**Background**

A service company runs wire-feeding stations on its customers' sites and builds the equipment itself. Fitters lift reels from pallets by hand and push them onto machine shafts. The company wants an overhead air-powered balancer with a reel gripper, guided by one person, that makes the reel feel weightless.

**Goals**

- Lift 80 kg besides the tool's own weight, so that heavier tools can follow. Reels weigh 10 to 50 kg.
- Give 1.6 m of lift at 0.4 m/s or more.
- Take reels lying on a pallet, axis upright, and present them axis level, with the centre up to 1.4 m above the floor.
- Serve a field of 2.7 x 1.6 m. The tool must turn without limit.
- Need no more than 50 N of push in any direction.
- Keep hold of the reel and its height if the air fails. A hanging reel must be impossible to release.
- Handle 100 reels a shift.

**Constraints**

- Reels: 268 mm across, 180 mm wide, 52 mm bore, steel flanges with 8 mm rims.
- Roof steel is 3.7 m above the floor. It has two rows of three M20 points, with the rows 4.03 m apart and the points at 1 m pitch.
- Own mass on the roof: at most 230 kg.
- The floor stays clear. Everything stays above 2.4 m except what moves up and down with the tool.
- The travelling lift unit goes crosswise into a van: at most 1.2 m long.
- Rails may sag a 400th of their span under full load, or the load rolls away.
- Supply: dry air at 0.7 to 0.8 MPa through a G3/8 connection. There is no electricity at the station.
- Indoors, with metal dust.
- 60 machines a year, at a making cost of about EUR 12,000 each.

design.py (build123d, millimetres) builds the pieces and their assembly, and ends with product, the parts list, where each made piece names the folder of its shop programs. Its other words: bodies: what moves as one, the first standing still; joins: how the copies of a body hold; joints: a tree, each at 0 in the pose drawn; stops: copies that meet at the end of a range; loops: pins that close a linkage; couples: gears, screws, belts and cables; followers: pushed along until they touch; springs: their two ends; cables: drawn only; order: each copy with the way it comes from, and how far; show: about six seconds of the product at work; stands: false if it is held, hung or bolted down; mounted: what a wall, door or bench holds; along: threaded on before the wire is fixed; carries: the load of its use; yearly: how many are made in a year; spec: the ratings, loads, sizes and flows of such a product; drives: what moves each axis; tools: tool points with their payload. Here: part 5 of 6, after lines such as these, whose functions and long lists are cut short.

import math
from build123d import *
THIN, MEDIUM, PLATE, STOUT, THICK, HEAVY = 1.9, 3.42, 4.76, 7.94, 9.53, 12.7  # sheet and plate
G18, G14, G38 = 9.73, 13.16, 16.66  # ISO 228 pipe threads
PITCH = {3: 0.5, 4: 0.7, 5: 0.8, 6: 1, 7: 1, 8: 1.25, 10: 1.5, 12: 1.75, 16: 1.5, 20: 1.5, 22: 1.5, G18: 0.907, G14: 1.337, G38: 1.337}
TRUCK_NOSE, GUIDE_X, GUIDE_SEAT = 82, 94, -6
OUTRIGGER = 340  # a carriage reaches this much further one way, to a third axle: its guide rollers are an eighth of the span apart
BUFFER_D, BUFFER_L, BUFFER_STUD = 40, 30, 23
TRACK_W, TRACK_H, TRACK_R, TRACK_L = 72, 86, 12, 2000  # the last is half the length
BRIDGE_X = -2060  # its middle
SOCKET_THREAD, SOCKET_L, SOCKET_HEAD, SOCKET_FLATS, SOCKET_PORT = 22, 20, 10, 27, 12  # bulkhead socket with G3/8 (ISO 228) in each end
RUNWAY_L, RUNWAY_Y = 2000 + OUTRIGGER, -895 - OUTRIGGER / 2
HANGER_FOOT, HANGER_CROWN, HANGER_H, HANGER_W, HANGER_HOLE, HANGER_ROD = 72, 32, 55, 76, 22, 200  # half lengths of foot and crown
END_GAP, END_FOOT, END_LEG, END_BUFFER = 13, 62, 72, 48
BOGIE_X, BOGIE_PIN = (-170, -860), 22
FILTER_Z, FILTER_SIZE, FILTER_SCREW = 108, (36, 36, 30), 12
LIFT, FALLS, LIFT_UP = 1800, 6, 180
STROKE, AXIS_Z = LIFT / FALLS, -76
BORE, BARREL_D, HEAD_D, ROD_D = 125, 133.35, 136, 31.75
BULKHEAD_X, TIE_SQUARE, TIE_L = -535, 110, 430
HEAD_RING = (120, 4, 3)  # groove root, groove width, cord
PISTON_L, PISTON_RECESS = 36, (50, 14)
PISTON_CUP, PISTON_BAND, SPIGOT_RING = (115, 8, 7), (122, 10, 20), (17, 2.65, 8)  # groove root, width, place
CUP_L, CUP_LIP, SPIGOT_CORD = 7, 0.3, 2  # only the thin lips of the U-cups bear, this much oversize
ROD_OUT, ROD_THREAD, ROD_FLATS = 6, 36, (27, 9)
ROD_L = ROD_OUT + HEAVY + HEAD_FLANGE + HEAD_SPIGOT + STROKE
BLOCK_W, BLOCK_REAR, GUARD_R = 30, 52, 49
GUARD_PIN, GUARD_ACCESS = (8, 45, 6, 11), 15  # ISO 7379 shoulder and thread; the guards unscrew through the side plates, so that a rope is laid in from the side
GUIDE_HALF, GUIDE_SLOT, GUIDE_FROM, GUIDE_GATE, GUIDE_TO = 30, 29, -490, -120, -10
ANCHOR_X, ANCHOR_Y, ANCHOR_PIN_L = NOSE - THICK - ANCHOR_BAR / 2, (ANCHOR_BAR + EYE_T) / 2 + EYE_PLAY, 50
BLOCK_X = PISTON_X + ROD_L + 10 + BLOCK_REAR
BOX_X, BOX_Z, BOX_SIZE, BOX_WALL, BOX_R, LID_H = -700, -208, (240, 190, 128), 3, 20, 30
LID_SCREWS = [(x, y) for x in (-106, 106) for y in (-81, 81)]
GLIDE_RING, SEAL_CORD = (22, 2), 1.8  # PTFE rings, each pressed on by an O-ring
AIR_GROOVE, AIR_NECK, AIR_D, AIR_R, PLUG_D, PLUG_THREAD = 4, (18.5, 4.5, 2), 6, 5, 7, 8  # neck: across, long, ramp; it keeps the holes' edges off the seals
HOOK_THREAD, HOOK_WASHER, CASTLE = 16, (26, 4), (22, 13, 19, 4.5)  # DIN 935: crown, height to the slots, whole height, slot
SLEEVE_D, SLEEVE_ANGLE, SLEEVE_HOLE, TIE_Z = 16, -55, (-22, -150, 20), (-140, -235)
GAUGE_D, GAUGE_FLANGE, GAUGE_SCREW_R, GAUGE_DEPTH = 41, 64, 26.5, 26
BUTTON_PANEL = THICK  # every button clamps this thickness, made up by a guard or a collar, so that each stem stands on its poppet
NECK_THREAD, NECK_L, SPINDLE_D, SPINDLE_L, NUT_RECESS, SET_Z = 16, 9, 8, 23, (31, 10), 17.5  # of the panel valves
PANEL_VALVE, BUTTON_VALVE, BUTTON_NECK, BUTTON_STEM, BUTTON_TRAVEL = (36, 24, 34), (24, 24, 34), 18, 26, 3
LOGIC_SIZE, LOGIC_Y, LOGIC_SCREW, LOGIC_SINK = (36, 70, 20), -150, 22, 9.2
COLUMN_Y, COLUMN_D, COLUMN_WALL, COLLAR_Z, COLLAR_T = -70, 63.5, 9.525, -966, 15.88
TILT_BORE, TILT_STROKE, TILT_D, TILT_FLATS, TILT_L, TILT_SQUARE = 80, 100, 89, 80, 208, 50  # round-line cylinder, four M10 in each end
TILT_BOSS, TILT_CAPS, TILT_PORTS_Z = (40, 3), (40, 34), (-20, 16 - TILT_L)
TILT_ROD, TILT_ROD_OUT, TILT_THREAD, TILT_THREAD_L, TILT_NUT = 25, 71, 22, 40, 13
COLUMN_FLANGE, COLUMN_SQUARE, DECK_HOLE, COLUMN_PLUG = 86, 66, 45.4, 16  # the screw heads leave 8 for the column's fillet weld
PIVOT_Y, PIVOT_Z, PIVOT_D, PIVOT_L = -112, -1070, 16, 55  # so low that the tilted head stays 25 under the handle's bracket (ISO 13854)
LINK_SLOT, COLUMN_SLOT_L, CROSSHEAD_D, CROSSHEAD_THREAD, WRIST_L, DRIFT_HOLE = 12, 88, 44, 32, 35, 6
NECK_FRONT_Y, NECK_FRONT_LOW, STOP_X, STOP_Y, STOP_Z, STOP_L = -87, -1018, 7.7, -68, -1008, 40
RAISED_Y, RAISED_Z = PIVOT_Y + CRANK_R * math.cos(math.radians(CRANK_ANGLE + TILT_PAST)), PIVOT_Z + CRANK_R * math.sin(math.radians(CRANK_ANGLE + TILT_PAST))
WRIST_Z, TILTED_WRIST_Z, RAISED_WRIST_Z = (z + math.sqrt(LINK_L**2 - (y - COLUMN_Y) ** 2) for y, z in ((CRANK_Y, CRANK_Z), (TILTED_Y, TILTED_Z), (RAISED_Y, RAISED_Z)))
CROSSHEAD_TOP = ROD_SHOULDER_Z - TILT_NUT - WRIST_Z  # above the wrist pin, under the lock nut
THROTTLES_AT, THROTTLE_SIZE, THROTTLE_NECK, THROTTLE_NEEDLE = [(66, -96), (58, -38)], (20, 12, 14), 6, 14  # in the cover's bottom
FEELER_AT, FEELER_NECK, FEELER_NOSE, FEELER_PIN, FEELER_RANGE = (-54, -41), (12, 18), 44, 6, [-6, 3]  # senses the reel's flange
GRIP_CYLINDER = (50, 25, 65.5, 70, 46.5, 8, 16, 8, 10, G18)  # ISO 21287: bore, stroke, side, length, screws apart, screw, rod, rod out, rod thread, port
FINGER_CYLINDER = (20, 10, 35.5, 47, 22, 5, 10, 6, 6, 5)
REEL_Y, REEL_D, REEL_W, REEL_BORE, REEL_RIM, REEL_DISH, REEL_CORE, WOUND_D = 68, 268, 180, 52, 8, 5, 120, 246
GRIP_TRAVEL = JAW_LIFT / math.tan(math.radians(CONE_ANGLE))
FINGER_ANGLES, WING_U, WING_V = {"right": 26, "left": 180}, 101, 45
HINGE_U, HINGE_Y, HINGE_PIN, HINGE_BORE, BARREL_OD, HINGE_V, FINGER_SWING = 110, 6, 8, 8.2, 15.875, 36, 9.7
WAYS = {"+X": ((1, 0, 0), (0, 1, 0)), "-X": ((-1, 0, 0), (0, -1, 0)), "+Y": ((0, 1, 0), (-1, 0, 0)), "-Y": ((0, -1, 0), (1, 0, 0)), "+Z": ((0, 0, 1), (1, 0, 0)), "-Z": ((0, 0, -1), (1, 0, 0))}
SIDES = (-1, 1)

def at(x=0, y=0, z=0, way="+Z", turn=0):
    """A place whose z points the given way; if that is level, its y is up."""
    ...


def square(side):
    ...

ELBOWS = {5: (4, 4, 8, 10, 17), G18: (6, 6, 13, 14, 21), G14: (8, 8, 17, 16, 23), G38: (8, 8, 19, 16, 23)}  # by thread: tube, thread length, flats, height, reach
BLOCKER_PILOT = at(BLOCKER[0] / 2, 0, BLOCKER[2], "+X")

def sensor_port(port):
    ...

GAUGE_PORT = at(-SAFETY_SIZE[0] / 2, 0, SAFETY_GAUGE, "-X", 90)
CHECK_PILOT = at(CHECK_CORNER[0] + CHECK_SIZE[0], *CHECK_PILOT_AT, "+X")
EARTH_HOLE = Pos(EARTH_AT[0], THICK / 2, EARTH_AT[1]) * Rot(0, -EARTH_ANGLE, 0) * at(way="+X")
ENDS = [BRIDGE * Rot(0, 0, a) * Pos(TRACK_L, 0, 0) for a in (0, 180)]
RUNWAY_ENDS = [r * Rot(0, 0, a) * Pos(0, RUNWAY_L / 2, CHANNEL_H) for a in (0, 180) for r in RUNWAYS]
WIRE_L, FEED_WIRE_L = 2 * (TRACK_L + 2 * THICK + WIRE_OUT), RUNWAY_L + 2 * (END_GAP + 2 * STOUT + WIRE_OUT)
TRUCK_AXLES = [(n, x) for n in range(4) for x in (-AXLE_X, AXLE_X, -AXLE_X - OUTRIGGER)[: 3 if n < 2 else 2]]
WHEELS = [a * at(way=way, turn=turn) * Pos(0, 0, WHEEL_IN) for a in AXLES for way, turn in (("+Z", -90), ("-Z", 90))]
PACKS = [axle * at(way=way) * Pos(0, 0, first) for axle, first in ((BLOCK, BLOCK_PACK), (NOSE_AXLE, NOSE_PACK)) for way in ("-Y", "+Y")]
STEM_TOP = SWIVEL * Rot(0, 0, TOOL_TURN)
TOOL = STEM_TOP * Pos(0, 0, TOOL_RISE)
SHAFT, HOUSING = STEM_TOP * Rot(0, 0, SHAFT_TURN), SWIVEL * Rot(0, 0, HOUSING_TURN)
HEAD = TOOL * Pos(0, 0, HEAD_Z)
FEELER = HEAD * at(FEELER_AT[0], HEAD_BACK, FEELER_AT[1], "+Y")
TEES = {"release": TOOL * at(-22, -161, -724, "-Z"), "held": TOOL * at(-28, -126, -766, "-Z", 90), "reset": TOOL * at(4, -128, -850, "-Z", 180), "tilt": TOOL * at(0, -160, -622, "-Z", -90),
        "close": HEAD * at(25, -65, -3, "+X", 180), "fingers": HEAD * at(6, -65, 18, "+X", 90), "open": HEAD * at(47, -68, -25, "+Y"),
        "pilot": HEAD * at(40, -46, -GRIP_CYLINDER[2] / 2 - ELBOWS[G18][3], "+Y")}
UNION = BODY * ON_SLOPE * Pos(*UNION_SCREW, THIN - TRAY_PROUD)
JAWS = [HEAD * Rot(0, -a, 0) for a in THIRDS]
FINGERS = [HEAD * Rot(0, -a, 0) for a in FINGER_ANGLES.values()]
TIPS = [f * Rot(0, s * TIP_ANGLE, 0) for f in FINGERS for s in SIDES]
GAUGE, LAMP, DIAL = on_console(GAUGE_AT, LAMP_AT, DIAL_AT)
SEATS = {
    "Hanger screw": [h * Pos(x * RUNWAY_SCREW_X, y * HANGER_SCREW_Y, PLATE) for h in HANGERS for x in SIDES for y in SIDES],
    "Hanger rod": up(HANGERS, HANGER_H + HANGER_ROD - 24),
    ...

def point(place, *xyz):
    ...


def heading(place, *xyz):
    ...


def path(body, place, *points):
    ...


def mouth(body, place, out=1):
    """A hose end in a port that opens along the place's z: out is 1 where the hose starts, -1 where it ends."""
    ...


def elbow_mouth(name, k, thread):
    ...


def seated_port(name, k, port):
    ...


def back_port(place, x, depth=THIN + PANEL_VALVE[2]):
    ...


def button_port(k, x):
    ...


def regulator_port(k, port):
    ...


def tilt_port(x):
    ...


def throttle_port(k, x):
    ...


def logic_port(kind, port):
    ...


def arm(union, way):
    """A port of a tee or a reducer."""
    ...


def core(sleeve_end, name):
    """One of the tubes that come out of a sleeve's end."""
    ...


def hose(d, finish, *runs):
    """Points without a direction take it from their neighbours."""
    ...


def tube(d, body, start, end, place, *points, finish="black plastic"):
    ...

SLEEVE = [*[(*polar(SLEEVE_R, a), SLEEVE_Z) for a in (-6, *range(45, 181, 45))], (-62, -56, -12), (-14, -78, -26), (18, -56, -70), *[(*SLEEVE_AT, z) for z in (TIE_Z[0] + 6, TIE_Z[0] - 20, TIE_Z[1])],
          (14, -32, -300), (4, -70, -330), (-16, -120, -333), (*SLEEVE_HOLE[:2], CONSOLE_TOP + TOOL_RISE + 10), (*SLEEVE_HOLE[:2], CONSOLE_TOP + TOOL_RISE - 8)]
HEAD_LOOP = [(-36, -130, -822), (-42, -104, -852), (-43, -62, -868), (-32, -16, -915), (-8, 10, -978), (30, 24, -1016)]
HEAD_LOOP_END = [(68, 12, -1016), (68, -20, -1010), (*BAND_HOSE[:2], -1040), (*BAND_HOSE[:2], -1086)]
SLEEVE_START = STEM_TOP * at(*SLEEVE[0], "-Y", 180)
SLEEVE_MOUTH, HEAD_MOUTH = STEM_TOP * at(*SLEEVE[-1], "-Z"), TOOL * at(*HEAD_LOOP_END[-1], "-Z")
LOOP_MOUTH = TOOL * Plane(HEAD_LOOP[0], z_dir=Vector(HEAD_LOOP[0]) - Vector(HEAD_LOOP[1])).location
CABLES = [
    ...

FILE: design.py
    hose(SLEEVE_D, "black rubber", mouth("tool", SLEEVE_START, -1), path("tool", STEM_TOP, *SLEEVE[1:])),
    # console
    tube(6, "tool", core(SLEEVE_MOUTH, "supply"), logic_port("distributor", "in"), TOOL, (-6, -156, -665), finish="blue plastic"),
    tube(4, "tool", logic_port("distributor", "empty"), regulator_port(0, "in"), TOOL, (-6, -179, -807), (-38, -176, -809), (-46, -130, -773), (-10, -156, -674)),
    tube(4, "tool", regulator_port(0, "out"), logic_port("load", "empty"), TOOL, (24, -140, -566), (4, -122, -613)),
    tube(4, "tool", logic_port("distributor", "loaded"), regulator_port(1, "in"), TOOL, (-27, -111, -836), (-25, -119, -895)),
    tube(4, "tool", regulator_port(1, "out"), logic_port("load", "loaded"), TOOL, (-26, -192, -681)),
    tube(4, "tool", regulator_port(1, "tap"), GAUGE * at(z=-GAUGE_DEPTH - 8, way="-Z"), TOOL, (20, -136, -792)),
    tube(6, "tool", logic_port("load", "out"), core(SLEEVE_MOUTH, "signal"), TOOL, (17, -150, -658), (8, -150, -617), finish="white plastic"),
    tube(4, "tool", logic_port("distributor", "hold"), logic_port("hold", "in"), TOOL, (-1, -134, -832), (-1, -138, -856)),
    tube(4, "tool", core(LOOP_MOUTH, "feeler"), logic_port("hold", "set"), TOOL, (-14, -154, -821)),
    tube(4, "tool", logic_port("hold", "out"), arm(TEES["held"], "+Z"), TOOL),
    tube(4, "tool", arm(TEES["held"], "-Z"), logic_port("load", "on pilot"), TOOL, (12, -149, -703)),
    tube(4, "tool", arm(TEES["held"], "+X"), back_port(LAMP, 5), TOOL, (20, -188, -795), (-38, -149, -826), (-47, -135, -798)),
    tube(4, "tool", logic_port("distributor", "clamp"), button_port(0, 5), TOOL, (6, -150, -824), (27, -126, -938)),
    tube(4, "tool", button_port(0, -5), logic_port("grip", "close pilot"), TOOL, (-39, -166, -792), (-26, -188, -587)),
    tube(4, "tool", logic_port("distributor", "head"), core(LOOP_MOUTH, "to button"), TOOL, (12, -134, -812), (-22, -135, -803)),
    tube(4, "tool", core(LOOP_MOUTH, "from button"), button_port(1, 5), TOOL, (1, -133, -777), (5, -107, -889)),
    tube(4, "tool", button_port(1, -5), arm(TEES["release"], "+Z"), TOOL, (0, -117, -929), (45, -106, -869)),
    tube(4, "tool", arm(TEES["release"], "-Z"), logic_port("timer", "in"), TOOL),
    tube(4, "tool", arm(TEES["release"], "+X"), logic_port("load", "off pilot"), TOOL, (8, -166, -716), (22, -153, -682)),
    tube(4, "tool", core(SLEEVE_MOUTH, "set down"), logic_port("timer", "pilot"), TOOL, (-12, -139, -591)),
    tube(4, "tool", logic_port("timer", "out"), logic_port("grip", "open pilot"), TOOL, (-9, -145, -588)),
    tube(4, "tool", logic_port("distributor", "grip"), logic_port("grip", "in"), TOOL, (23, -131, -699)),
    tube(4, "tool", logic_port("grip", "close"), core(LOOP_MOUTH, "close"), TOOL, (-7, -175, -727)),
    tube(4, "tool", logic_port("grip", "open"), arm(TEES["reset"], "-Z"), TOOL, (17, -128, -710)),
    tube(4, "tool", arm(TEES["reset"], "+X"), core(LOOP_MOUTH, "open"), TOOL, (-21, -135, -849), (-26, -169, -834), (-29, -160, -810)),
    tube(4, "tool", arm(TEES["reset"], "+Z"), logic_port("hold", "reset"), TOOL),
    tube(6, "tool", logic_port("distributor", "tilt"), tilt_port(0), TOOL, (-1, -167, -759), (18, -138, -695)),
    tube(6, "tool", tilt_port(-10), elbow_mouth("Blocking valve", 0, G38), TOOL, (0, -126, -681), (10, -126, -694)),
    tube(6, "tool", tilt_port(10), elbow_mouth("Blocking valve", 1, G38), TOOL, (0, -143, -665)),
    tube(4, "tool", logic_port("distributor", "tilt button"), button_port(3, 5), TOOL, (9, -166, -779), (23, -174, -653)),
    tube(4, "tool", button_port(3, -5), arm(TEES["tilt"], "-Z"), TOOL, (10, -174, -582)),
    tube(4, "tool", arm(TEES["tilt"], "+Z"), seated_port("Blocking valve", 0, BLOCKER_PILOT), TOOL, (6, -142, -708)),
    tube(4, "tool", arm(TEES["tilt"], "+X"), seated_port("Blocking valve", 1, BLOCKER_PILOT), TOOL, (-2, -133, -612)),
    hose(SLEEVE_D, "black rubber", path("tool", TOOL, *HEAD_LOOP), path("head", TOOL, *HEAD_LOOP_END)),
    # head
    tube(4, "head", core(HEAD_MOUTH, "to button"), button_port(2, 5), HEAD, (61, -57, 29)),
    tube(4, "head", button_port(2, -5), core(HEAD_MOUTH, "from button"), HEAD, (54, -60, 31)),
    tube(4, "head", core(HEAD_MOUTH, "close"), throttle_port(0, -5), HEAD, (43, -67, 15)),
    tube(4, "head", throttle_port(0, 5), arm(TEES["close"], "+Z"), HEAD),
    tube(4, "head", arm(TEES["close"], "-Z"), regulator_port(2, "in"), HEAD),
    tube(4, "head", arm(TEES["close"], "+X"), regulator_port(3, "in"), HEAD),
    tube(4, "head", regulator_port(2, "out"), elbow_mouth("Grip check valve", 0, G18), HEAD, (62, -60, 7), (86, -2, -28)),
    tube(4, "head", regulator_port(2, "tap"), back_port(FEELER, -5, BUTTON_VALVE[2]), HEAD, (-1, -71, -1), (-50, -107, -47)),
    tube(4, "head", back_port(FEELER, 5, BUTTON_VALVE[2]), seated_port("Grip sensor", 0, sensor_port("in")), HEAD, (-25, -90, -35)),
    tube(4, "head", seated_port("Grip sensor", 0, sensor_port("out")), core(HEAD_MOUTH, "feeler"), HEAD, (57, -90, -10)),
    tube(4, "head", regulator_port(3, "out"), elbow_mouth("Small elbow", 0, 5), HEAD, (98, -24, -8), (57, -27, -44), (36, -26, -20)),
    tube(4, "head", regulator_port(3, "tap"), elbow_mouth("Small elbow", 2, 5), HEAD, (20, -69, -17), (-61, -79, -2), (-31, -44, 39)),
    tube(4, "head", core(HEAD_MOUTH, "open"), throttle_port(1, 5), HEAD),
    tube(4, "head", throttle_port(1, -5), arm(TEES["open"], "+Z"), HEAD, (86, -10, -5), (55, -2, 4)),
    tube(4, "head", arm(TEES["open"], "-Z"), arm(TEES["pilot"], "-Z"), HEAD, (47, -120, -48), (14, -110, -53)),
    tube(4, "head", arm(TEES["pilot"], "+X"), elbow_mouth("Grip sensor", 0, G18), HEAD),
    tube(4, "head", arm(TEES["pilot"], "+Z"), seated_port("Grip check valve", 0, CHECK_PILOT), HEAD),
    tube(4, "head", arm(TEES["open"], "+X"), arm(TEES["fingers"], "+X"), HEAD, (19, -75, -17), (14, -99, 34), (7, -78, 45)),
    tube(4, "head", arm(TEES["fingers"], "-Z"), elbow_mouth("Small elbow", 3, 5), HEAD),
    tube(4, "head", arm(TEES["fingers"], "+Z"), elbow_mouth("Small elbow", 1, 5), HEAD),
]


# ======== Pieces
STEEL, SHEET, ALU, SHAFTING = "mild steel S235", "steel DC01", "aluminium 6061-T6", "steel C45"
YELLOW, RED, GREY = "#f0dc1e paint", "#d8301c paint", "#c9cbcc paint"
MADE = [
    (STEEL, YELLOW, "Side plate, Top plate, Nose wall, Anchor bar, Bulkhead, Tie bar, Guide plate, Guard bar, Bogie lug, Tow arm, Hose plate, Coil plate, Stem, Console top, Deck, Right console side, "
                    "Left console side, Console back, Long handle, Short handle, Handle bracket, Console floor, Column flange, Column, Neck collar, Neck ear, Neck front, Cheek, Head plate, "
                    "Cheek bridge, Hinge lug, Finger, Finger barrel, Finger tail, Tip post"),
    ("structural steel S355", YELLOW, "Neck plate"),
    (SHEET, YELLOW, "Console cover, Cover wing, Head front, Head band, Left head band, Head bottom"),
    (ALU, YELLOW, "Button guard"),
    (ALU, "black paint", "Hand wheel cap"),
    (STEEL, RED, "Track half, Track end, Track spine, Track flange, Carriage plate"),
    (SHEET, GREY, "Near cover, Far cover, Nose tray, Reservoir end"),
    (STEEL, GREY, "Reservoir shell, Reservoir boss, Reservoir strap"),
    (STEEL, "zinc steel", "Runway hanger, Runway end, Feed bracket, Bogie plate, End plate, Valve panel, Sheave block, Tilt link, Pivot collar, Cover post, Finger clevis"),
    (SHAFTING, "blackened steel", "Wheel axle, Block axle, Nose axle, Rope yoke, Mandrel, Cone, Jaw"),
    (SHAFTING, "chrome", "Piston rod, Swivel shaft"),
    (ALU, "anodised aluminium", "Runway channel, Barrel, Front head, Rear head, Piston, Swivel housing, Mandrel hub, Balance knob, Hand wheel, Load dial, Button collar"),
    ("phosphor bronze", "bronze", "Rod bush, Pivot bush, Crosshead"),
    ("PA6", "white plastic", "Wheel, Sheave"),
    ("PA6", "#f0dc1e plastic", "Fairlead"),
    ("acetal (POM)", "black plastic", "Dial hub, Selector knob"),
    ("PA12", "black plastic", "Finger tip"),
    ("PA12", "#e8301e plastic", "Load knob"),
]
STANDARD = {  # screws and nuts go on with thread-locker, pipe threads and screw plugs with sealant
    "ISO4762 M4x10": "Valve screw", "ISO4762 M4x16": "Earth screw", "ISO4762 M4x35": "Filter screw", "ISO4762 M5x16": "Guide screw, Pusher screw, Bracket screw", "ISO4762 M5x20": "Lid screw, Post screw",
    "ISO4762 M5x30": "Axle screw, Collar screw", "ISO4762 M5x50": "Hose plate screw", "ISO4762 M6x8": "Lug screw", "ISO4762 M6x12": "Hanger screw", "ISO4762 M6x16": "End screw, Feed screw", "ISO4762 M6x20": "Box screw",
    "ISO4762 M8x16": "Base screw", "ISO4762 M8x20": "Carriage screw", "ISO4762 M8x30": "Column screw", "ISO4762 M8x45": "Mandrel screw", "ISO4762 M10x25": "Tilt screw",
    "ISO7380 M3x8": "Dial screw", "ISO7380 M3x20": "Hub screw", "ISO7380 M4x8": "Cover screw, Console screw, Gable screw", "ISO7380 M4x10": "Tray screw", "ISO7380 M4x12": "Tip screw",
    "ISO7380 M4x20": "Union screw", "ISO7380 M5x10": "Head cover screw, Clip screw", "ISO7380 M6x20": "Strap screw", "ISO10642 M4x12": "Logic screw", "ISO4026 M4x12": "Knob screw",
    f"ISO4017 M6x{STOP_L}": "Stop screw", "ISO4017 M8x10": "Track plug", "ISO4017 M12x35": "Bogie bolt", "ISO7040 M12": "Bogie nut", "ISO7089 M10": "Eye washer",
    "ISO4032 M3": "Dial nut", "ISO4032 M4": "Knob nut, Union nut, Earth nut", "ISO4032 M5": "Wire nut, Bracket nut, Clip nut", "ISO4032 M6": "Stop nut", "ISO4032 M8": "Buffer nut",
    "ISO4032 M12": "Tie nut", "ISO4032 M20": "Hanger nut", "ISO4035 M6": "Throttle nut", "ISO4035 M12": "Feeler nut", "ISO4035 M16x1.5": "Panel nut", "ISO4035 M20x1.5": "Rod nut",
    f"ROD M12x{TIE_L}": "Tie rod", f"ROD M20x{HANGER_ROD}": "Hanger rod",
    f"ISO2338 {PIVOT_D}x{PIVOT_L}": "Pivot pin", f"ISO2338 12x{WRIST_L}": "Wrist pin", "ISO2338 12x18": "Crank pin", "ISO2338 8x90": "Hinge pin", "ISO2338 5x12": "Clevis pin",
    "BEARING 625": "Guide inner ring, Guide outer ring", "BEARING 6001": "Wheel inner ring, Wheel outer ring", "BEARING 6004": "Inner ring, Outer ring", "BEARING 6005": "Swivel inner ring, Swivel outer ring",
    f"ORING {HEAD_RING[0]}x{HEAD_RING[2]}": "Head seal", f"ORING {SPIGOT_RING[0]}x{SPIGOT_CORD}": "Spigot seal", f"ORING {GLIDE_RING[0]}x{SEAL_CORD}": "Swivel seal",
}


def thread(male, d, place, length):
    """A thread from the place, against its z."""
    return {"male": male, "d": d, "pitch": PITCH[d], "from": point(place, 0, 0, 0), "to": point(place, 0, 0, -length)}


def unit(name, material, finish, grams, *threads):
    return {"bought": name, "material": material, "finish": finish, "grams": grams, **({"threads": list(threads)} if threads else {})}


def fitting(name, d, grams, finish="nickel"):
    return unit(name, "brass", finish, grams, thread(True, d, at(), ELBOWS[d][1]))


def compact_threads(sizes):
    _, _, side, length, apart, screw, _, _, _, port = sizes
    return [thread(False, screw, at(x, y), 2 * screw) for x, y in square(apart)] + [thread(False, port, at(0, -side / 2, z, "-Y"), ELBOWS[port][1] + 1) for z in (-8, 8 - length)]


TILT_UNIT, GRIP_UNIT, FINGER_UNIT = "round-line air cylinder, bore 80, stroke 100, rubber bumpers, 10 bar", "ISO 21287 air cylinder, bore 50, stroke 25, with centring boss, 10 bar", "ISO 21287 air cylinder, bore 20, stroke 10, 10 bar"
GAUGE_UNIT, LAMP_UNIT, BUTTON_UNIT = "panel pressure gauge 40 with front flange, 0 to 10 bar", "pneumatic indicator head 30, green", "push button head 25, flush, spring return, for a 16 hole"
FEELER_UNIT = "panel-mount 3/2 plunger valve with overtravel, spring return, 10 bar"
THRUST_UNIT, REEL_UNIT = "thrust ball bearing 51104, 20 x 35 x 10", "steel spool 268 x 180 with brass-plated wire"
NECK, HEAD_THREAD = thread(True, NECK_THREAD, at(z=NECK_L), NECK_L + THIN), thread(True, NECK_THREAD, at(), BUTTON_NECK)
LAMP_SOCKET, BUTTON_SOCKET = (thread(False, NECK_THREAD, at(), BUTTON_NECK - panel + 1) for panel in (THIN, BUTTON_PANEL))
LOGIC_THREADS = [thread(False, 4, at(0, s * LOGIC_SCREW, 0, "-Z"), 10) for s in SIDES]
BOUGHT = {
    "Buffer": unit("rubber buffer 40 x 30 with M8 stud", "rubber", "black rubber", 70, thread(True, 8, at(), BUFFER_STUD)),
    "Guide wire": unit("guide wire 5 mm with M5 ends", "stainless steel 304", "stainless steel", 630, thread(True, 5, at(), 40), thread(True, 5, at(z=-WIRE_L, way="-Z"), 40)),
    "Feed wire": unit("guide wire 5 mm with M5 ends, 2.4 m", "stainless steel 304", "stainless steel", 375, thread(True, 5, at(), 40), thread(True, 5, at(z=-FEED_WIRE_L, way="-Z"), 40)),
    "Inlet socket": unit("bulkhead socket G3/8 female both ends, M22 x 1.5, 16 bar", "brass", "nickel", 56, thread(True, SOCKET_THREAD, at(), SOCKET_L),
                         thread(False, G38, at(z=SOCKET_HEAD), SOCKET_PORT), thread(False, G38, at(z=-SOCKET_L, way="-Z"), SOCKET_PORT)),
    "Socket nut": unit("lock nut M22 x 1.5", "brass", "nickel", 13, thread(False, SOCKET_THREAD, at(z=6), 6)),
    "Hose elbow": fitting("swivel elbow G3/8 for 10 mm spiral hose, 10 bar", G38, 36),
    "Wheel clip": {**unit("shaft circlip DIN 471 12 x 1, groove 11.5 x 1.1", "spring steel", "blackened spring steel", 0.496), "flexible": True},
    "Sheave clip": {**unit("shaft circlip DIN 471 20 x 1.2, groove 19 x 1.3", "spring steel", "blackened spring steel", 1.308), "flexible": True},
    "Fairlead clip": {**unit("shaft circlip DIN 471 30 x 1.5, groove 28.6 x 1.6", "spring steel", "blackened spring steel", 3.158), "flexible": True},
    "Anchor pin": unit("clevis pin ISO2341 B 10 x 50, 3.2 mm cross hole", "free-cutting steel", "zinc steel", 38),

    "Yoke pin": unit("clevis pin ISO2341 B 12 x 85, 3.2 mm cross hole", "free-cutting steel", "zinc steel", 84),
    "Eye split pin": unit("split pin DIN 94 3.2 x 20, opened behind a 10 mm pin", "mild steel", "zinc steel", 1.4),
    "Yoke split pin": unit("split pin DIN 94 3.2 x 20, opened behind a 12 mm pin", "mild steel", "zinc steel", 1.4),
    "Swivel split pin": {**unit("split pin DIN 94 4 x 28, opened behind a castle nut", "mild steel", "zinc steel", 3.2), "set": True},
    "Swivel nut": unit("castle nut DIN 935 M16 x 1.5", "steel", "zinc steel", 36, thread(False, HOOK_THREAD, at(z=CASTLE[1]), CASTLE[1])),
    "Swivel washer": unit("hardened spacer ring 16 x 26 x 4", "steel", "steel", 10),
    "Glide ring": {**unit("PTFE glide ring for a 20 shaft, ISO 7425-2", "PTFE", "brown plastic", 0.3), "flexible": True},
    "Shaft plug": unit("screw plug M7 with hexagon socket", "brass", "nickel", 1.7, thread(True, PLUG_D, at(), PLUG_THREAD - 2)),
    "Column plug": unit("screw plug DIN 906 M16 x 1.5", "steel", "zinc steel", 11, thread(True, COLUMN_PLUG, at(), 8)),
    "Guard pin": unit("shoulder screw 8 x 45, M6, ISO 7379, 12.9", "steel", "blackened steel", 25, thread(True, GUARD_PIN[2], at(), GUARD_PIN[3])),
    "Frame nut": unit("hexagon weld nut DIN 929 M6", "steel", "steel", 3, thread(False, 6, at(z=5), 5)),
    "Tray nut": unit("hexagon weld nut DIN 929 M4", "steel", "steel", 1.4, thread(False, 4, at(z=3.5), 3.5)),
    "Guide shim": unit("shim ring 5 x 8 x 1", "steel", "steel", 0.2),
    "Sheave shim": unit("shim ring 20 x 27 x 2", "steel", "steel", 4),
    "Swivel shim": unit("shim ring 20 x 27 x 2", "steel", "steel", 4),
    "Hose plate spacer": unit("spacer sleeve 5.3 x 10 x 35", "steel", "zinc steel", 15),
    "Rod seal": unit("low-friction pneumatic U-cup rod seal 31.75 x 41.3 x 7, greased", "rubber NBR", "black rubber", 3),
    "Piston seal": unit("low-friction pneumatic U-cup piston seal 125 x 115 x 7, greased", "rubber NBR", "black rubber", 11),
    "Piston band": {**unit("PTFE guide tape 9.8 x 1.5, cut to length", "PTFE", "brown plastic", 12), "flexible": True},
    "Link bush": unit("wrapped bush 12 x 14 x 8", "bronze", "bronze", 2.5),
    "Rope terminal": unit("swaged eye terminal for 4 mm wire rope, 10 mm pin", "stainless steel 316", "stainless steel", 22),
    "Thrust race": unit(THRUST_UNIT, "bearing steel 100Cr6", "ground steel", 14.4),
    "Thrust balls": unit(THRUST_UNIT, "bearing steel 100Cr6 balls in a pressed steel cage", "bright steel", 9.8),
    "Thrust washer": unit(THRUST_UNIT, "bearing steel 100Cr6", "ground steel", 14.8),
    "Hose tail": fitting("hose connector G3/8 for 10 mm spiral hose", G38, 35),
    "Inlet cock": fitting("shut-off cock G3/8 with swivel elbow and hose guard, 10 bar", G38, 130),
    "Large elbow": fitting("compact push-in elbow G3/8 for 8 mm tube, 10 bar", G38, 30),
    "Check elbow": fitting("push-in elbow G1/4 with check valve, 8 mm tube, 10 bar", G14, 28),
    "Tank elbow": fitting("compact push-in elbow G1/4 for 8 mm tube, 10 bar", G14, 22),
    "Elbow": fitting("compact push-in elbow G1/8 for 6 mm tube, 10 bar", G18, 13, "blue plastic"),
    "Small elbow": fitting("compact push-in elbow M5 for 4 mm tube, 10 bar", 5, 5),
    "Drain cock": fitting("drain cock G1/4, 10 bar", G14, 20),
    "Silencer": fitting("throttle silencer G1/8", G18, 9, "brass"),
    "Throttle": unit("panel-mount one-way throttle for 4 mm tube, 10 bar", "brass", "nickel", 20, thread(True, 6, at(z=THROTTLE_NECK), THROTTLE_NECK + THIN)),
    "Tee": unit("push-in tee for 4 mm tube, 10 bar", "PBT", "black plastic", 4),
    "Reducer": unit("push-in union with fixing ear, 8 mm to 6 mm tube, 10 bar", "PBT", "blue plastic", 5),
    "Feeler valve": unit(FEELER_UNIT, "aluminium", "aluminium", 55, thread(True, FEELER_NECK[0], at(z=FEELER_NECK[1]), FEELER_NECK[1])),
    "Feeler plunger": unit(FEELER_UNIT, "stainless steel", "stainless steel", 10),
    "Garter": unit("rubber ring 31 x 2.5, stretched over the jaws", "rubber NBR", "black rubber", 0.6),
    "Line filter": unit("in-line air filter G3/8, 40 micron, 10 bar", "aluminium", "aluminium", 110, *[thread(False, G38, at(0, s * FILTER_SIZE[1] / 2, FILTER_SIZE[2] / 2, way), 9) for s, way in zip(SIDES, ("-Y", "+Y"))]),
    "Valve box": unit("enclosure base 240 x 190 x 128", "ABS", "#a9abb2 plastic", 560, *[thread(False, 5, at(x, y, BOX_SIZE[2]), 16) for x, y in LID_SCREWS]),
    "Silencer nut": unit("lock nut G1/8", "brass", "brass", 2, thread(False, G18, at(z=3), 3)),
    "Valve box lid": unit("enclosure lid 240 x 190 x 30", "ABS", "#a9abb2 plastic", 240),
    "Main regulator": unit("filter-regulator, 0.5 to 8 bar, 8 mm push-in ports", "aluminium", "dark grey paint", 330),
    "No-load regulator": unit("precision regulator, 0.1 to 4 bar, push-in ports", "aluminium", "aluminium", 120),
    "Pressure selector": unit("shuttle valve, 10 bar, push-in ports", "aluminium", "aluminium", 70),
    "Air relay": unit("pilot-operated relieving regulator, 0 to 8 bar, 1500 l/min", "aluminium", "aluminium", 380),
    "Balance damper": unit("throttle with air volume, 0.5 to 5 s, 10 bar, push-in ports", "aluminium", "aluminium", 70),
    "Safety valve": unit("banjo piloted check valve G3/8 with excess-flow shut-off and gauge port, 10 bar", "aluminium", "aluminium", 110, thread(True, G38, at(), ELBOWS[G38][1]), thread(False, G18, GAUGE_PORT, 7)),
    "Set-down valve": unit("3/2 pressure sequence valve G1/8, open under its setting, 1 to 6 bar", "aluminium", "aluminium", 35, thread(True, G18, at(), ELBOWS[G18][1])),
    "Grip valve": unit("5/2 air-piloted impulse valve, 10 bar", "aluminium", "aluminium", 120, *LOGIC_THREADS),
    "Release timer": unit("3/2 air-piloted on-delay valve, 1 to 10 s, 10 bar", "aluminium", "aluminium", 120, *LOGIC_THREADS),
    "Hold valve": unit("3/2 air-piloted impulse valve, 10 bar", "aluminium", "aluminium", 120, *LOGIC_THREADS),
    "Load valve": unit("3/2 air-piloted selector valve, differential pilots and spring, 10 bar", "aluminium", "aluminium", 120, *LOGIC_THREADS),
    "Distributor": unit("distributor block, eight outlets, check valve in its inlet, 10 bar", "aluminium", "aluminium", 110, *LOGIC_THREADS),
    "Regulator": unit("panel-mount precision regulator with return flow and a second outlet, 0.1 to 8 bar", "aluminium", "aluminium", 130, NECK),
    "Tilt selector": unit("panel-mount 5/3 rotary valve, sprung to its closed middle, with exhaust throttles, 10 bar", "brass", "brass", 210, thread(True, NECK_THREAD, at(z=NECK_L), NECK_L + PLATE)),
    "Gauge case": unit(GAUGE_UNIT, "steel", "black paint", 80),
    "Gauge dial": unit(GAUGE_UNIT, "aluminium", "white paint", 3),
    "Indicator bezel": unit(LAMP_UNIT, "PA6", "black plastic", 8, HEAD_THREAD),
    "Indicator lens": unit(LAMP_UNIT, "PC", "#2fc45a plastic", 4),
    "Indicator base": unit("indicator base with push-in ports, 10 bar", "PA6", "black plastic", 20, LAMP_SOCKET),
    "Button bezel": unit(BUTTON_UNIT, "zinc", "chrome", 30, HEAD_THREAD),
    "Black button": unit(BUTTON_UNIT, "PA6", "black plastic", 3),
    "Red button": unit(BUTTON_UNIT, "PA6", "#e8301e plastic", 3),
    "Button valve": unit("3/2 poppet valve for a push button, 10 bar", "PA6", "black plastic", 25, BUTTON_SOCKET),
    "Handle plug": unit("ribbed plug for round tube 26.9", "LDPE", "black plastic", 4),
    "Cable tie": {**unit("cable tie 4.8 x 200", "PA6", "black plastic", 1), "flexible": True},
    "Loop tie": {**unit("cable tie 4.8 x 100", "PA6", "black plastic", 0.5), "flexible": True},
    "Rim tie": {**unit("cable tie 4.8 x 120", "PA6", "black plastic", 0.6), "flexible": True},
    "Hose clip": unit("pipe clip DIN 3016, 14 x 12", "steel", "zinc steel", 6),
    "Console grommet": unit("rubber grommet for a 20 hole in 9.5 plate", "rubber", "black rubber", 3),
    "Grommet": unit("rubber grommet for a 20 hole", "rubber", "black rubber", 2),
    "Tilt cylinder": unit(TILT_UNIT, "aluminium", "anodised aluminium", 1850, *[thread(False, 10, at(x, y, -TILT_L, "-Z"), 22) for x, y in square(TILT_SQUARE)],
                          *[thread(False, G38, at(0, TILT_FLATS / 2, z, "+Y"), 10) for z in TILT_PORTS_Z]),
    "Tilt rod": unit(TILT_UNIT, "chromed steel C45", "chrome", 1250, thread(True, TILT_THREAD, at(z=TILT_ROD_OUT), TILT_THREAD_L)),
    "Crosshead nut": unit("rod nut M22 x 1.5", "steel", "zinc steel", 50, thread(False, TILT_THREAD, at(z=TILT_NUT), TILT_NUT)),
    "Blocking valve": fitting("piloted 2/2 blocking fitting G3/8 with throttle, for 6 mm tube, 10 bar", G38, 70),
    "Pilot elbow": fitting("compact push-in elbow G1/8 for 4 mm tube, 10 bar", G18, 11),
    "Grip sensor": fitting("pressure-decay sensor fitting G1/8 with air outlet, for 4 mm tube, 10 bar", G18, 30),
    "Grip check valve": fitting("low piloted check valve G1/8, for 4 mm tube, 10 bar", G18, 25),
    "Grip cylinder": unit(GRIP_UNIT, "aluminium", "aluminium", 593, *compact_threads(GRIP_CYLINDER)),
    "Grip rod": unit(GRIP_UNIT, "stainless steel", "stainless steel", 94, thread(False, 10, at(z=GRIP_CYLINDER[7]), 16)),
    "Finger cylinder": unit(FINGER_UNIT, "aluminium", "aluminium", 130, *compact_threads(FINGER_CYLINDER)),
    "Finger rod": unit(FINGER_UNIT, "stainless steel", "stainless steel", 23, thread(False, 6, at(z=FINGER_CYLINDER[7]), 12)),
    "Spool": {**unit(REEL_UNIT, "steel", "black paint", 2000), "prop": True},
    "Wound wire": {**unit(REEL_UNIT, "steel", "brass", 16000), "prop": True},
}
PIECES = {name: {"folder": name.lower().replace(" ", "_"), "material": material, "finish": finish} for material, finish, names in MADE for name in names.split(", ")}
PIECES |= {name: {"bought": size, **({"finish": "zinc steel"} if " M" in size else {})} for size, names in STANDARD.items() for name in names.split(", ")} | BOUGHT
PIECES["Piston rod"]["threads"] = [thread(True, 20, at(z=ROD_L + ROD_THREAD), ROD_THREAD - 4), thread(True, 20, at(z=1 - PISTON_L, way="-Z"), 17)]
PIECES["Bulkhead"]["threads"] = [thread(False, 12, at(0, y, AXIS_Z + z, "+X"), HEAVY) for y, z in square(TIE_SQUARE)]
PIECES["Neck front"]["threads"] = [thread(False, 6, at(s * STOP_X, 0, STOP_Z, "+Y"), STOUT) for s in SIDES]
PIECES["Head plate"]["threads"] = [thread(False, 4, EARTH_HOLE, 10)]
PIECES["Crosshead"]["threads"] = [thread(False, TILT_THREAD, at(z=CROSSHEAD_TOP), CROSSHEAD_THREAD)]
PIECES["Sheave block"]["threads"] = [thread(False, 20, at(-BLOCK_REAR, 0, 0, "-X"), ROD_THREAD - 7)]


# ======== Order of assembly
EAST, WEST, NORTH, SOUTH, ABOVE, BELOW = ([*WAYS[way][0]] for way in ("+X", "-X", "+Y", "-Y", "+Z", "-Z"))
RIGHT, LEFT, BEHIND, AHEAD = (heading(TOOL, *WAYS[way][0]) for way in ("+X", "-X", "+Y", "-Y"))


def copies(name, first, last=None):
    return [f"{name}-{k}" for k in range(first, (last or first) + 1)]


def put(names, way=None, travel=100, **more):
    return {"put": names.split(", ") if isinstance(names, str) else names, **({"from": way, "travel": travel} if way else {}), **more}


def fit(name, first=1, last=None, travel=60, way=1):
    """Steps for seated copies: those that point the same way go on together."""
    steps = {}
    for k in range(first, (last or len(SEATS[name])) + 1):
        steps.setdefault(tuple(heading(SEATS[name][k - 1], 0, 0, way)), []).append(f"{name}-{k}")
    return [put(names, list(direction), travel) for direction, names in steps.items()]


def scaled(way, length):
    return [round(v * length, 2) for v in way]


def fit_sideways(name, ways, drop=45):
    """Screws that are brought in from the side and then go up into their holes."""
    return [put(f"{name}-{k}", path=[scaled(BELOW, drop), scaled(way, 220)]) for k, way in enumerate(ways, 1)]


def aside(name, steps, way=None, travel=100, **more):
    """A group that is built aside and then put in."""
    return [{"group": name, "steps": steps}, put([f"@{name}"], way, travel, **more)]


def wheel_steps(k):
    out = heading(WHEELS[k - 1])
    return aside(f"wheel {k}", [put(f"Wheel-{k}"), put(f"Wheel inner ring-{k}, Wheel outer ring-{k}", out, 15)], out, 20) + fit("Wheel clip", k, k, 8)


def truck_steps(n, plate):
    axles = [k for k, (truck, _) in enumerate(TRUCK_AXLES, 1) if truck == n - 1]
    steps = [put(plate), *fit("Wheel axle", axles[0], axles[-1]), *fit("Guide shim", 2 * n - 1, 2 * n)]
    steps += [put(f"Guide inner ring-{k}, Guide outer ring-{k}", ABOVE, 70) for k in (2 * n - 1, 2 * n)] + fit("Guide screw", 2 * n - 1, 2 * n)
    return steps + [step for k in axles for step in wheel_steps(2 * k - 1) + wheel_steps(2 * k)]


def pack_steps(n):
    steps, out, shim = [], heading(PACKS[n]), 3 * n - max(n - 2, 0)
    for k in range(3 * n + 1, 3 * n + 4):
        if n < 2 or k > 3 * n + 1:
            shim += 1
            steps += fit("Sheave shim", shim, shim, 80)
        steps += aside(f"sheave {k}", [put(f"Sheave-{k}"), put(f"Inner ring-{k}, Outer ring-{k}", out, 20)], out, 80)
    return steps + fit("Sheave clip", n + 1, n + 1, 30)


def eye_steps(k):
    """Washer and split pin behind a rope's eye."""
    return [*fit("Eye washer", k, k, 12), put(f"Eye split pin-{k}", in_place="opened")]


def socket_steps(k):
    return fit("Inlet socket", k, k, 30) + fit("Socket nut", k, k, 30) + fit("Hose tail", k, k, 30)


def runway_steps(n):
    steps = [put(f"Runway channel-{2 * n - 1}"), put(f"Runway channel-{2 * n}", WEST)]
    for k in range(3 * n - 2, 3 * n + 1):
        steps += aside(f"hanger {k}", [put(f"Runway hanger-{k}"), *fit("Hanger rod", k, k), *fit("Hanger nut", k, k, 20), *fit("Hanger nut", k + 6, k + 6, 180)], ABOVE)
    return steps + fit("Hanger screw", 12 * n - 11, 12 * n)


def end_steps(k):
    return aside(f"runway end {k}", [put(f"Runway end-{k}"), *fit("Buffer", k, k, 30), *fit("Buffer nut", k, k, 20)], heading(RUNWAY_ENDS[k - 1], 0, 1, 0)) + fit("End screw", 2 * k - 1, 2 * k)


def carriage_steps(n):
    steps = truck_steps(n, f"Carriage plate-{n}") + fit("Buffer", n + 4, n + 4, 30) + fit("Buffer nut", n + 4, n + 4, 20)
    return aside(f"carriage {n}", steps, heading(ENDS[n - 1], 1, 0, 0)) + fit("Carriage screw", 4 * n - 3, 4 * n)


def finger_steps(n):
    finger, out = FINGERS[n - 1], heading(FINGERS[n - 1], 1, 0, 0)
    pusher = [put(f"Finger cylinder-{n}, Finger rod-{n}"), *fit("Small elbow", 2 * n - 1, 2 * n, 20), put(f"Finger clevis-{n}", BEHIND, 20)]
    weldment = [put(f"Finger-{n}"), put(f"Finger barrel-{n}", AHEAD, 30), put(f"Finger tail-{n}", heading(finger, -1, 0, 0), 30), *fit("Tip post", 2 * n - 1, 2 * n, 20)]
    return [*aside(f"pusher {n}", pusher, AHEAD, 40), *fit("Pusher screw", 2 * n - 1, 2 * n), *aside(f"finger {n}", weldment, out, 70), *fit("Hinge pin", n, n, 100), *fit("Clevis pin", n, n, 20)]


FRAME_STEPS = [
    put("Side plate-1"), *fit("Frame nut", 1, 4), put("Guide plate-1", NORTH), put("Bulkhead-1", NORTH), put("Nose wall-1", NORTH), put("Anchor bar-1", NORTH), put("Tie bar-1, Guard bar-1", NORTH),
    *aside("far side", [put("Side plate-2"), *fit("Frame nut", 5, 8), put("Guide plate-2", SOUTH)], NORTH), put("Top plate-1", ABOVE), put(copies("Bogie lug", 1, 4) + ["Tow arm-1"], ABOVE),
]
PISTON_STEPS = [put("Piston rod-1"), put("Spigot seal-1", in_place="opened"), put("Piston-1", WEST), *fit("Rod nut", 1, 1), put("Piston seal-1", in_place="opened"), put("Piston band-1", in_place="opened")]
CYLINDER_STEPS = [
    put("Front head-1"), put("Rod seal-1", in_place="opened"), put("Head seal-1", in_place="opened"), put("Rod bush-1", EAST, 30),
    *aside("piston", PISTON_STEPS, WEST, 140), put("Barrel-1", WEST, 400), put("Rear head-1", WEST, 30), *fit("Silencer", 1, 1),
    put("Safety valve-1", BELOW, 30), put("Set-down valve-1", SOUTH, 30),
]
ROLLER_COPIES = (len(WHEELS) + 1, len(WHEELS) + 2)
BLOCK_STEPS = [
    put("Sheave block-1"), put("Block axle-1", NORTH, 120), *pack_steps(0), *pack_steps(1), *fit("Guard pin"),
    *[put(f"Wheel inner ring-{k}, Wheel outer ring-{k}", way, 20) for k, way in zip(ROLLER_COPIES, (SOUTH, NORTH))], *fit("Wheel clip", *ROLLER_COPIES, 8),
]
ANCHOR_STEPS = [put(copies("Rope terminal", 1, 2), BELOW), put("Anchor pin-1", path=[scaled(SOUTH, ANCHOR_PIN_L + 1), scaled(BELOW, 80)]), *eye_steps(1)]
TRAY_STEPS = [put("Nose tray-1"), *fit("Tray nut", travel=20), put("Reducer-1", ABOVE), put("Reducer-2", heading(UNION)), *fit("Union screw"), *fit("Union nut")]
HOSE_PLATE_STEPS = [
    put("Hose plate-1"), put(copies("Fairlead", 1, 2), BELOW), *fit("Fairlead clip", travel=10), put(copies("Hose plate spacer", 1, 2), ABOVE),
    put("Hose clip-1", ABOVE), *fit("Clip screw", 1, 1), *fit("Clip nut", travel=20),
]
TANK_STEPS = [
    put("Reservoir shell-1"), put("Reservoir end-1", EAST), put("Reservoir end-2", WEST), put("Reservoir boss-1, Reservoir boss-2", ABOVE), put("Reservoir boss-3", BELOW), put(copies("Reservoir strap", 1, 2), NORTH),
    *fit("Check elbow"), *fit("Tank elbow"), *fit("Drain cock"),
]
BOX_STEPS = [
    put("Valve box-1"),
    *aside("valve panel", [put("Valve panel-1"), put("Main regulator-1, No-load regulator-1, Pressure selector-1, Air relay-1, Balance damper-1", NORTH), *fit("Valve screw", travel=100)], NORTH, 150),
    *fit("Silencer", 2), *fit("Silencer nut", travel=8),
]
TROLLEY_STEPS = [
    *aside("frame", FRAME_STEPS), *aside("lift cylinder", CYLINDER_STEPS, WEST, 560), *fit("Tie rod", travel=450, way=-1), put("End plate-1", WEST, 40), *fit("Tie nut"), *fit("Rod nut", 2, 2),
    *aside("block", BLOCK_STEPS, path=[[GUIDE_GATE - BLOCK_X, 0, 0], [0, 0, -220]]),
    *aside("nose pack", [put("Nose axle-1"), *pack_steps(2), *pack_steps(3)], BELOW, 200), *fit("Axle screw"), *ANCHOR_STEPS,
    *aside("nose tray", TRAY_STEPS, BELOW), *fit("Tray screw"), *aside("hose plate", HOSE_PLATE_STEPS, BELOW), *fit("Hose plate screw"),
    *aside("rear cover", [put("Near cover-1"), put("Far cover-1", WEST, 30)], BELOW, 240), *fit("Cover screw"),
    *aside("reservoir", TANK_STEPS, SOUTH), *fit("Strap screw"),
    *aside("valve box", BOX_STEPS, NORTH), *fit("Box screw", travel=150), put("Valve box lid-1", NORTH), *fit("Lid screw"), put("Loop tie-1", in_place="tied"),
    *aside("filter", [put("Line filter-1"), *fit("Inlet cock"), *fit("Large elbow")], SOUTH), *fit("Filter screw"),
    *aside("bogie 1", truck_steps(3, "Bogie plate-1"), ABOVE), *aside("bogie 2", truck_steps(4, "Bogie plate-2"), ABOVE), *fit("Bogie bolt"), *fit("Bogie nut"),
]
BRIDGE_STEPS = [
    put("Track half-1"), put("Track half-2", NORTH), *[put(f"Track end-{k}", SOUTH if k % 2 else NORTH) for k in range(1, 5)], put("Track spine-1", ABOVE),
    put("Track flange-1", EAST), put("Track flange-2", WEST), *fit("Track plug"), *aside("trolley", TROLLEY_STEPS, EAST, 1000), *carriage_steps(1), *carriage_steps(2),
    *socket_steps(1), *fit("Hose elbow"), put("Guide wire-1", EAST, WIRE_L), *fit("Wire nut", 1, 2),
]
FEED_STEPS = [put(copies("Feed bracket", 1, 2), WEST), *fit("Feed screw"), *socket_steps(2), put("Feed wire-1", SOUTH, FEED_WIRE_L), *fit("Wire nut", 3, 4)]
HOUSING_STEPS = [put("Swivel housing-1"), put(copies("Swivel seal", 1, 4), in_place="opened"), put(copies("Glide ring", 1, 4), in_place="opened")]
YOKE_STEPS = [put("Rope terminal-3", SOUTH, 30), put("Rope terminal-4", NORTH, 30), *eye_steps(2), *eye_steps(3)]
SWIVEL_STEPS = [
    put("Swivel shaft-1"), *fit("Shaft plug"), put("Swivel inner ring-1, Swivel outer ring-1", ABOVE, 130), *aside("swivel housing", HOUSING_STEPS, ABOVE, 130),
    put("Thrust race-1, Thrust balls-1, Thrust washer-1", ABOVE), put("Swivel shim-1", ABOVE), put("Inner ring-13, Outer ring-13", ABOVE), put("Swivel washer-1", ABOVE), *fit("Swivel nut", travel=80),
    put("Swivel split pin-1", heading(SHAFT, 1, 0, 0), 70), *fit("Elbow"), *fit("Pilot elbow"), put("Hose clip-2", heading(SEATS["Clip screw"][1])), *fit("Clip screw", 2, 2),
    put("Rope yoke-1", ABOVE), put("Yoke pin-1", EAST), put("Yoke split pin-1", in_place="opened"), *YOKE_STEPS,
]
CONSOLE_STEPS = [
    put("Console back-1"), put("Right console side-1", RIGHT), put("Left console side-1", LEFT), put("Console top-1", ABOVE), put("Deck-1", BELOW, 220), put("Stem-1", ABOVE, 280), put("Coil plate-1", ABOVE),
    put("Console floor-1", BELOW, 120), put("Long handle-1, Short handle-1", BELOW), put("Handle bracket-1", BELOW),
]
NECK_STEPS = [
    put("Column-1"), put("Column flange-1", ABOVE), put("Neck collar-1", BELOW), put(copies("Neck plate", 1, 2), BELOW), put("Neck front-1", AHEAD), put("Neck ear-1", BELOW), *fit("Lug screw"),
    *[put(f"Pivot bush-{k}", path=[scaled(way, 6), scaled(AHEAD, 40)]) for k, way in ((1, RIGHT), (2, LEFT))],
    *[step for k in (1, 2) for step in aside(f"stop {k}", [put(f"Stop screw-{k}"), *fit("Stop nut", k, k, way=-1)], AHEAD, 60)],
]
COVER_STEPS = [
    put("Console cover-1"), put("Cover wing-1", BEHIND), put("Regulator-1, Regulator-2", BEHIND), *fit("Panel nut", 1, 2), put("Gauge case-1, Gauge dial-1", AHEAD),
    put("Load dial-1", AHEAD), put("Dial hub-1", AHEAD), *fit("Hub screw"), *fit("Dial screw"), *fit("Dial nut"), put("Balance knob-1", AHEAD),
    *aside("load knob", [put("Load knob-1"), put("Knob nut-1", BEHIND, 15)], AHEAD), *fit("Knob screw", 1, 2, 25),
    put("Indicator bezel-1, Indicator lens-1", AHEAD), put("Indicator base-1", BEHIND), put(copies("Button guard", 1, 2), AHEAD),
    put("Button bezel-1, Black button-1", AHEAD), put("Button bezel-2, Red button-1", AHEAD), put(copies("Button valve", 1, 2), BEHIND, 160),
]
HEAD_FRAME_STEPS = [put("Head plate-1"), put(copies("Cheek", 1, 2), AHEAD), put("Cheek bridge-1", AHEAD), put(copies("Hinge lug", 1, 4), AHEAD)]
LINK_STEPS = [put("Tilt link-1"), put(copies("Link bush", 1, 2), RIGHT, 20)]
HEAD_STEPS = [
    *aside("head frame", HEAD_FRAME_STEPS), *aside("link", LINK_STEPS, ABOVE), put("Crank pin-1", RIGHT, 40), *finger_steps(1), *finger_steps(2),
    *aside("grip cylinder", [put("Grip cylinder-1, Grip rod-1"), put("Cone-1", BEHIND, 30), *fit("Grip check valve"), *fit("Grip sensor")], AHEAD, 220),
    put("Mandrel-1", BEHIND, 220), put("Mandrel hub-1", BEHIND, 220), *fit("Mandrel screw"),
    *aside("earth terminal", [put("Earth screw-1"), *fit("Earth nut", way=-1)], heading(SEATS["Earth screw"][0]), 20),
    *[put(f"Jaw-{k + 1}", heading(jaw, 1, 0, 0), 25) for k, jaw in enumerate(JAWS)], put(copies("Garter", 1, 2), in_place="opened"),
    put(copies("Cover post", 1, 2), AHEAD), *fit("Post screw"), put("Feeler valve-1, Feeler plunger-1", AHEAD), put("Feeler nut-1", BEHIND), put(copies("Tee", 6, 8), AHEAD),
]
HEAD_COVER_STEPS = [
    put("Head front-1"), put("Head band-1, Left head band-1", BEHIND), put("Head bottom-1", BELOW), put("Grommet-1", ABOVE, 20), *fit("Throttle", travel=20, way=-1), *fit("Throttle nut", travel=20),
    put("Regulator-3, Regulator-4", BEHIND), *fit("Panel nut", 3, 4),
    put("Selector knob-1", AHEAD), *fit("Knob screw", 4, 4, 25), put("Button collar-1", AHEAD), put("Button bezel-3, Black button-2", AHEAD), put("Button valve-3", BEHIND), put("Tee-5", BEHIND),
]
HEAD_CLOSING_STEPS = [
    put("Pivot pin-1", LEFT, 70), *aside("head cover", HEAD_COVER_STEPS, path=[scaled(BELOW, 2.5), scaled(AHEAD, 200)]), *fit("Head cover screw"),
    *[put(f"Pivot collar-{k}", path=[scaled(way, 12), scaled(ABOVE, 50), scaled(way, 120)]) for k, way in ((1, LEFT), (2, RIGHT))], *fit("Gable screw"), *fit("Collar screw"),
    *aside("hand wheel", [put("Hand wheel-1"), put("Hand wheel cap-1", AHEAD)], AHEAD), *fit("Knob screw", 3, 3, 25),
]
TOOL_STEPS = [
    *aside("console frame", CONSOLE_STEPS), *fit("Bracket screw", travel=20), *fit("Bracket nut", travel=20), put("Console grommet-1", ABOVE, 20), put("Handle plug-1", BELOW),
    put(copies("Cable tie", 1, 2) + copies("Rim tie", 1, 3), in_place="tied"), *aside("swivel", SWIVEL_STEPS, ABOVE), *fit_sideways("Base screw", (RIGHT, BEHIND, LEFT, AHEAD)),
    *aside("tilt cylinder", [put("Tilt cylinder-1, Tilt rod-1"), *fit("Blocking valve"), put("Crosshead nut-1", BELOW), put("Crosshead-1", BELOW)], path=[scaled(BELOW, 4), scaled(AHEAD, 200)]), *fit("Tilt screw"),
    *aside("neck", NECK_STEPS, BELOW, 200), *fit_sideways("Column screw", (BEHIND, AHEAD) * 2),
    put("Button bezel-4, Black button-3", ABOVE, 40), put("Button valve-4", path=[scaled(BELOW, 20), scaled(AHEAD, 100)]),
    put("Tilt selector-1", path=[scaled(RIGHT, 30), scaled(AHEAD, 120)]), *fit("Panel nut", 5, 5), put("Selector knob-2", LEFT, 30), *fit("Knob screw", 5, 5, 25),
    put("Grip valve-1, Release timer-1, Load valve-1, Distributor-1, Hold valve-1", AHEAD), *fit("Logic screw", travel=20), put(copies("Tee", 1, 4), AHEAD),
    *aside("head", HEAD_STEPS, BELOW, 280), put("Wrist pin-1", RIGHT, 60), *fit("Column plug", travel=20), *HEAD_CLOSING_STEPS,
    *aside("console cover", COVER_STEPS, AHEAD, 220), *fit("Console screw", travel=20),
]
FINGER_COPIES = {side: [f"Finger-{k}", f"Finger barrel-{k}", f"Finger tail-{k}", *[c for name in ("Tip post", "Finger tip", "Tip screw") for c in copies(name, 2 * k - 1, 2 * k)]]
                 for k, side in enumerate(FINGER_ANGLES, 1)}
REEL_STEPS = [put("Spool-1, Wound wire-1", BEHIND, 200)]
TIP_STEPS = [put(f"Finger tip-{k}", path=[scaled(BEHIND, 27), scaled(heading(tip, 1, 0, 0), 60)]) for k, tip in enumerate(TIPS, 1)] + fit("Tip screw", travel=20)
RUNWAY_STEPS = [*aside("runway 1", runway_steps(1)), *aside("runway 2", runway_steps(2), BELOW), *end_steps(3), *end_steps(4)]
ORDER = [*RUNWAY_STEPS, *aside("bridge", BRIDGE_STEPS, NORTH, 300 + OUTRIGGER), *end_steps(1), *end_steps(2), *FEED_STEPS, *aside("tool", TOOL_STEPS, BELOW, 200), *REEL_STEPS, *TIP_STEPS]


# ======== Bodies and joints
def members(steps):
    return [name for step in steps for name in (members(step["steps"]) if "steps" in step else step["put"]) if name[0] != "@"]


RAILS = [("bridge", "Runway channel", 1), ("bridge", "Runway channel", 3), ("trolley", "Track end", 1), ("trolley", "Track half", 1)]  # under each truck
WHEEL_RUNS = {2 * k - side: (RAILS[n][0], f"{RAILS[n][1]}-{RAILS[n][2] + side}") for k, (n, _) in enumerate(TRUCK_AXLES, 1) for side in (1, 0)}
BODIES = {"runways": []}
SUBASSEMBLIES = {  # each takes what those before it have left
    **{f"wheel {k}": [f"Wheel-{k}", f"Wheel outer ring-{k}"] for k in WHEEL_RUNS},
    **{f"guide roller {k}": [f"Guide outer ring-{k}"] for k in range(1, 9)},
    **{f"block roller {k}": [f"Wheel outer ring-{copy}"] for k, copy in enumerate(ROLLER_COPIES, 1)},
    **{f"sheave {k}": [f"Sheave-{k}", f"Outer ring-{k}"] for k in range(1, 13)},
    "block": members(PISTON_STEPS + BLOCK_STEPS) + ["Rod nut-2"],
    "trolley": members(TROLLEY_STEPS),
    "bridge": members(BRIDGE_STEPS),
    "yoke": ["Rope yoke-1", *members(YOKE_STEPS)],
    "swivel": [*members(HOUSING_STEPS), "Swivel outer ring-1", "Outer ring-13", "Thrust race-1", "Thrust balls-1", "Yoke pin-1", "Yoke split pin-1", "Hose clip-2", "Clip screw-2", "Pilot elbow-1", *copies("Elbow", 1, 2)],
    "crosshead": ["Tilt rod-1", "Crosshead nut-1", "Crosshead-1", "Wrist pin-1"],
    "link": members(LINK_STEPS),
    "cone": ["Grip rod-1", "Cone-1"],
    **{f"jaw {k}": [f"Jaw-{k}"] for k in (1, 2, 3)},
    **{f"{side} pusher": [f"Finger rod-{k}", f"Finger clevis-{k}", f"Clevis pin-{k}"] for k, side in enumerate(FINGER_ANGLES, 1)},
    **{f"{side} finger": FINGER_COPIES[side] for side in FINGER_ANGLES},
    "feeler": ["Feeler plunger-1"],
    "clamp button": ["Black button-1"],
    "release button": ["Red button-1"],
    "head button": ["Black button-2"],
    "tilt button": ["Black button-3"],
    "head": members(HEAD_STEPS + HEAD_CLOSING_STEPS),
    "tool": members(TOOL_STEPS),
    "reel": members(REEL_STEPS),
}
for body_name, names in SUBASSEMBLIES.items():
    taken = {name for held in BODIES.values() for name in held}
    BODIES[body_name] = [name for name in names if name not in taken]


def joint(name, kind, on, moves, place, axis=(0, 0, 1), **more):
    return {"name": name, "type": kind, "on": on, "moves": moves, "at": point(place, 0, 0, 0), "axis": heading(place, *axis), **more}


def joins(kind, *rows):
    return [[piece, other, kind] for piece, others in rows for other in (others.split(", ") if isinstance(others, str) else others)]


BRIDGE_ROOM, TRACK_ROOM = RUNWAY_L / 2 + END_GAP - BUFFER_L - TRUCK_NOSE, TRACK_L + THICK - BUFFER_L - TRUCK_NOSE
BRIDGE_RANGE, TROLLEY_RANGE = [RUNWAY_Y - BRIDGE_ROOM + OUTRIGGER, RUNWAY_Y + BRIDGE_ROOM], [BRIDGE_X - TRACK_ROOM - BOGIE_X[1], BRIDGE_X + TRACK_ROOM - BOGIE_X[0]]
PISTON_RANGE = [-LIFT_UP / FALLS, STROKE - LIFT_UP / FALLS]
OPEN = {"grip": GRIP_TRAVEL, "right finger": FINGER_SWING, "left finger": FINGER_SWING}
NO_REEL, FINGER_RESERVE = {"reel": REEL_W}, 2.4  # with no reel, jaws and fingers close further
PRESSURE, EFFICIENCY = 0.7, 0.9  # MPa, 0.8 at most; the ratings keep a tenth in hand for line losses and friction
LIFT_FORCE = PRESSURE * math.pi / 4 * (BORE**2 - ROD_D**2)  # a sixth of it at the ropes; greased lip seals and sheaves drag about 30 N there
TILT_TORQUE = PRESSURE * math.pi / 4 * (TILT_BORE**2 - TILT_ROD**2) * (RAISED_Y - PIVOT_Y + (RAISED_Z - PIVOT_Z) * (RAISED_Y - COLUMN_Y) / (RAISED_WRIST_Z - RAISED_Z)) / 1000
GRIP_FORCE, FINGER_FORCE = (PRESSURE * math.pi / 4 * (sizes[0] ** 2 - sizes[6] ** 2) for sizes in (GRIP_CYLINDER, FINGER_CYLINDER))


def drive(name, by, rated, speed):
    return {"joint": name, "by": by, "rated": int(EFFICIENCY * rated), "peak": int(EFFICIENCY * rated * 0.8 / PRESSURE), "speed": speed}


product = {
    "name": "Overhead pneumatic rope balancer with reel gripper",
    "yearly": 60,
    "pieces": PIECES,
    "bodies": BODIES,
    "joins": [
        *joins("weld",  # MAG fillets and butt seams; TIG on the thin covers
               *[(f"Track half-{k}", f"Track end-{k}, Track end-{k + 2}") for k in (1, 2)], *[(f"Track flange-{k}", copies("Track end", 2 * k - 1, 2 * k)) for k in (1, 2)],
               ("Track spine-1", copies("Track half", 1, 2) + copies("Track end", 1, 4) + copies("Track flange", 1, 2)), ("Nose wall-1", "Anchor bar-1"),
               *[(f"Side plate-{k}", f"Top plate-1, Nose wall-1, Bulkhead-1, Tie bar-1, Guard bar-1, Guide plate-{k}") for k in (1, 2)],
               ("Top plate-1", copies("Bogie lug", 1, 4) + ["Tow arm-1", "Bulkhead-1"]), ("Near cover-1", "Far cover-1"),
               *[(f"Side plate-{k}", copies("Frame nut", 4 * k - 3, 4 * k)) for k in (1, 2)], ("Nose tray-1", copies("Tray nut", 1, 4)),
               ("Reservoir shell-1", copies("Reservoir end", 1, 2) + copies("Reservoir boss", 1, 3) + copies("Reservoir strap", 1, 2)),
               ("Stem-1", "Coil plate-1, Console top-1, Deck-1"), ("Console top-1", "Long handle-1, Short handle-1"), ("Long handle-1", "Handle bracket-1"),
               *[(f"{side} console side-1", "Console top-1, Deck-1, Console floor-1") for side in ("Right", "Left")], ("Console back-1", "Console top-1, Deck-1"), ("Console cover-1", "Cover wing-1"),
               ("Column-1", "Column flange-1, Neck collar-1"), ("Neck collar-1", copies("Neck plate", 1, 2) + ["Neck ear-1"]), ("Neck front-1", copies("Neck plate", 1, 2)),
               ("Head plate-1", copies("Cheek", 1, 2) + copies("Hinge lug", 1, 4)), ("Cheek bridge-1", copies("Cheek", 1, 2)),
               ("Head front-1", "Head band-1, Left head band-1, Head bottom-1"), ("Head bottom-1", "Head band-1, Left head band-1"),
               *[(f"Finger-{k}", [f"Finger barrel-{k}", f"Finger tail-{k}", *copies("Tip post", 2 * k - 1, 2 * k)]) for k in (1, 2)]),
        *joins("press",
               *[((copies("Carriage plate", 1, 2) + copies("Bogie plate", 1, 2))[n], f"Wheel axle-{k}") for k, (n, _) in enumerate(TRUCK_AXLES, 1)],
               ("Front head-1", "Rod bush-1"), *[(f"Neck plate-{k}", f"Pivot bush-{k}") for k in (1, 2)],
               ("Swivel housing-1", "Swivel outer ring-1, Outer ring-13, Thrust race-1"),
               ("Short handle-1", "Handle plug-1"), ("Hand wheel-1", "Hand wheel cap-1"), ("Crosshead-1", "Wrist pin-1"), ("Tilt link-1", copies("Link bush", 1, 2)),
               *[(pin, copies("Cheek", 1, 2)) for pin in ("Pivot pin-1", "Crank pin-1")], *[(f"Hinge pin-{k}", copies("Hinge lug", 2 * k - 1, 2 * k)) for k in (1, 2)],
               *[(f"Finger clevis-{k}", f"Clevis pin-{k}") for k in (1, 2)]),
        *joins("snap", *[(f"Wheel-{k}", f"Wheel outer ring-{k}") for k in WHEEL_RUNS], *[(f"Sheave-{k}", f"Outer ring-{k}") for k in range(1, 13)]),  # pressed in, past the bead
        *joins("snap", *[(f"Fairlead-{k}", f"Fairlead clip-{k}") for k in (1, 2)]),
        *joins("tie", ("Stem-1", copies("Cable tie", 1, 2))),
        *joins("clamp", ("Pivot pin-1", copies("Pivot collar", 1, 2))),
        *joins("linked", ("Anchor pin-1", copies("Rope terminal", 1, 2)), ("Rope yoke-1", copies("Rope terminal", 3, 4))),
    ],
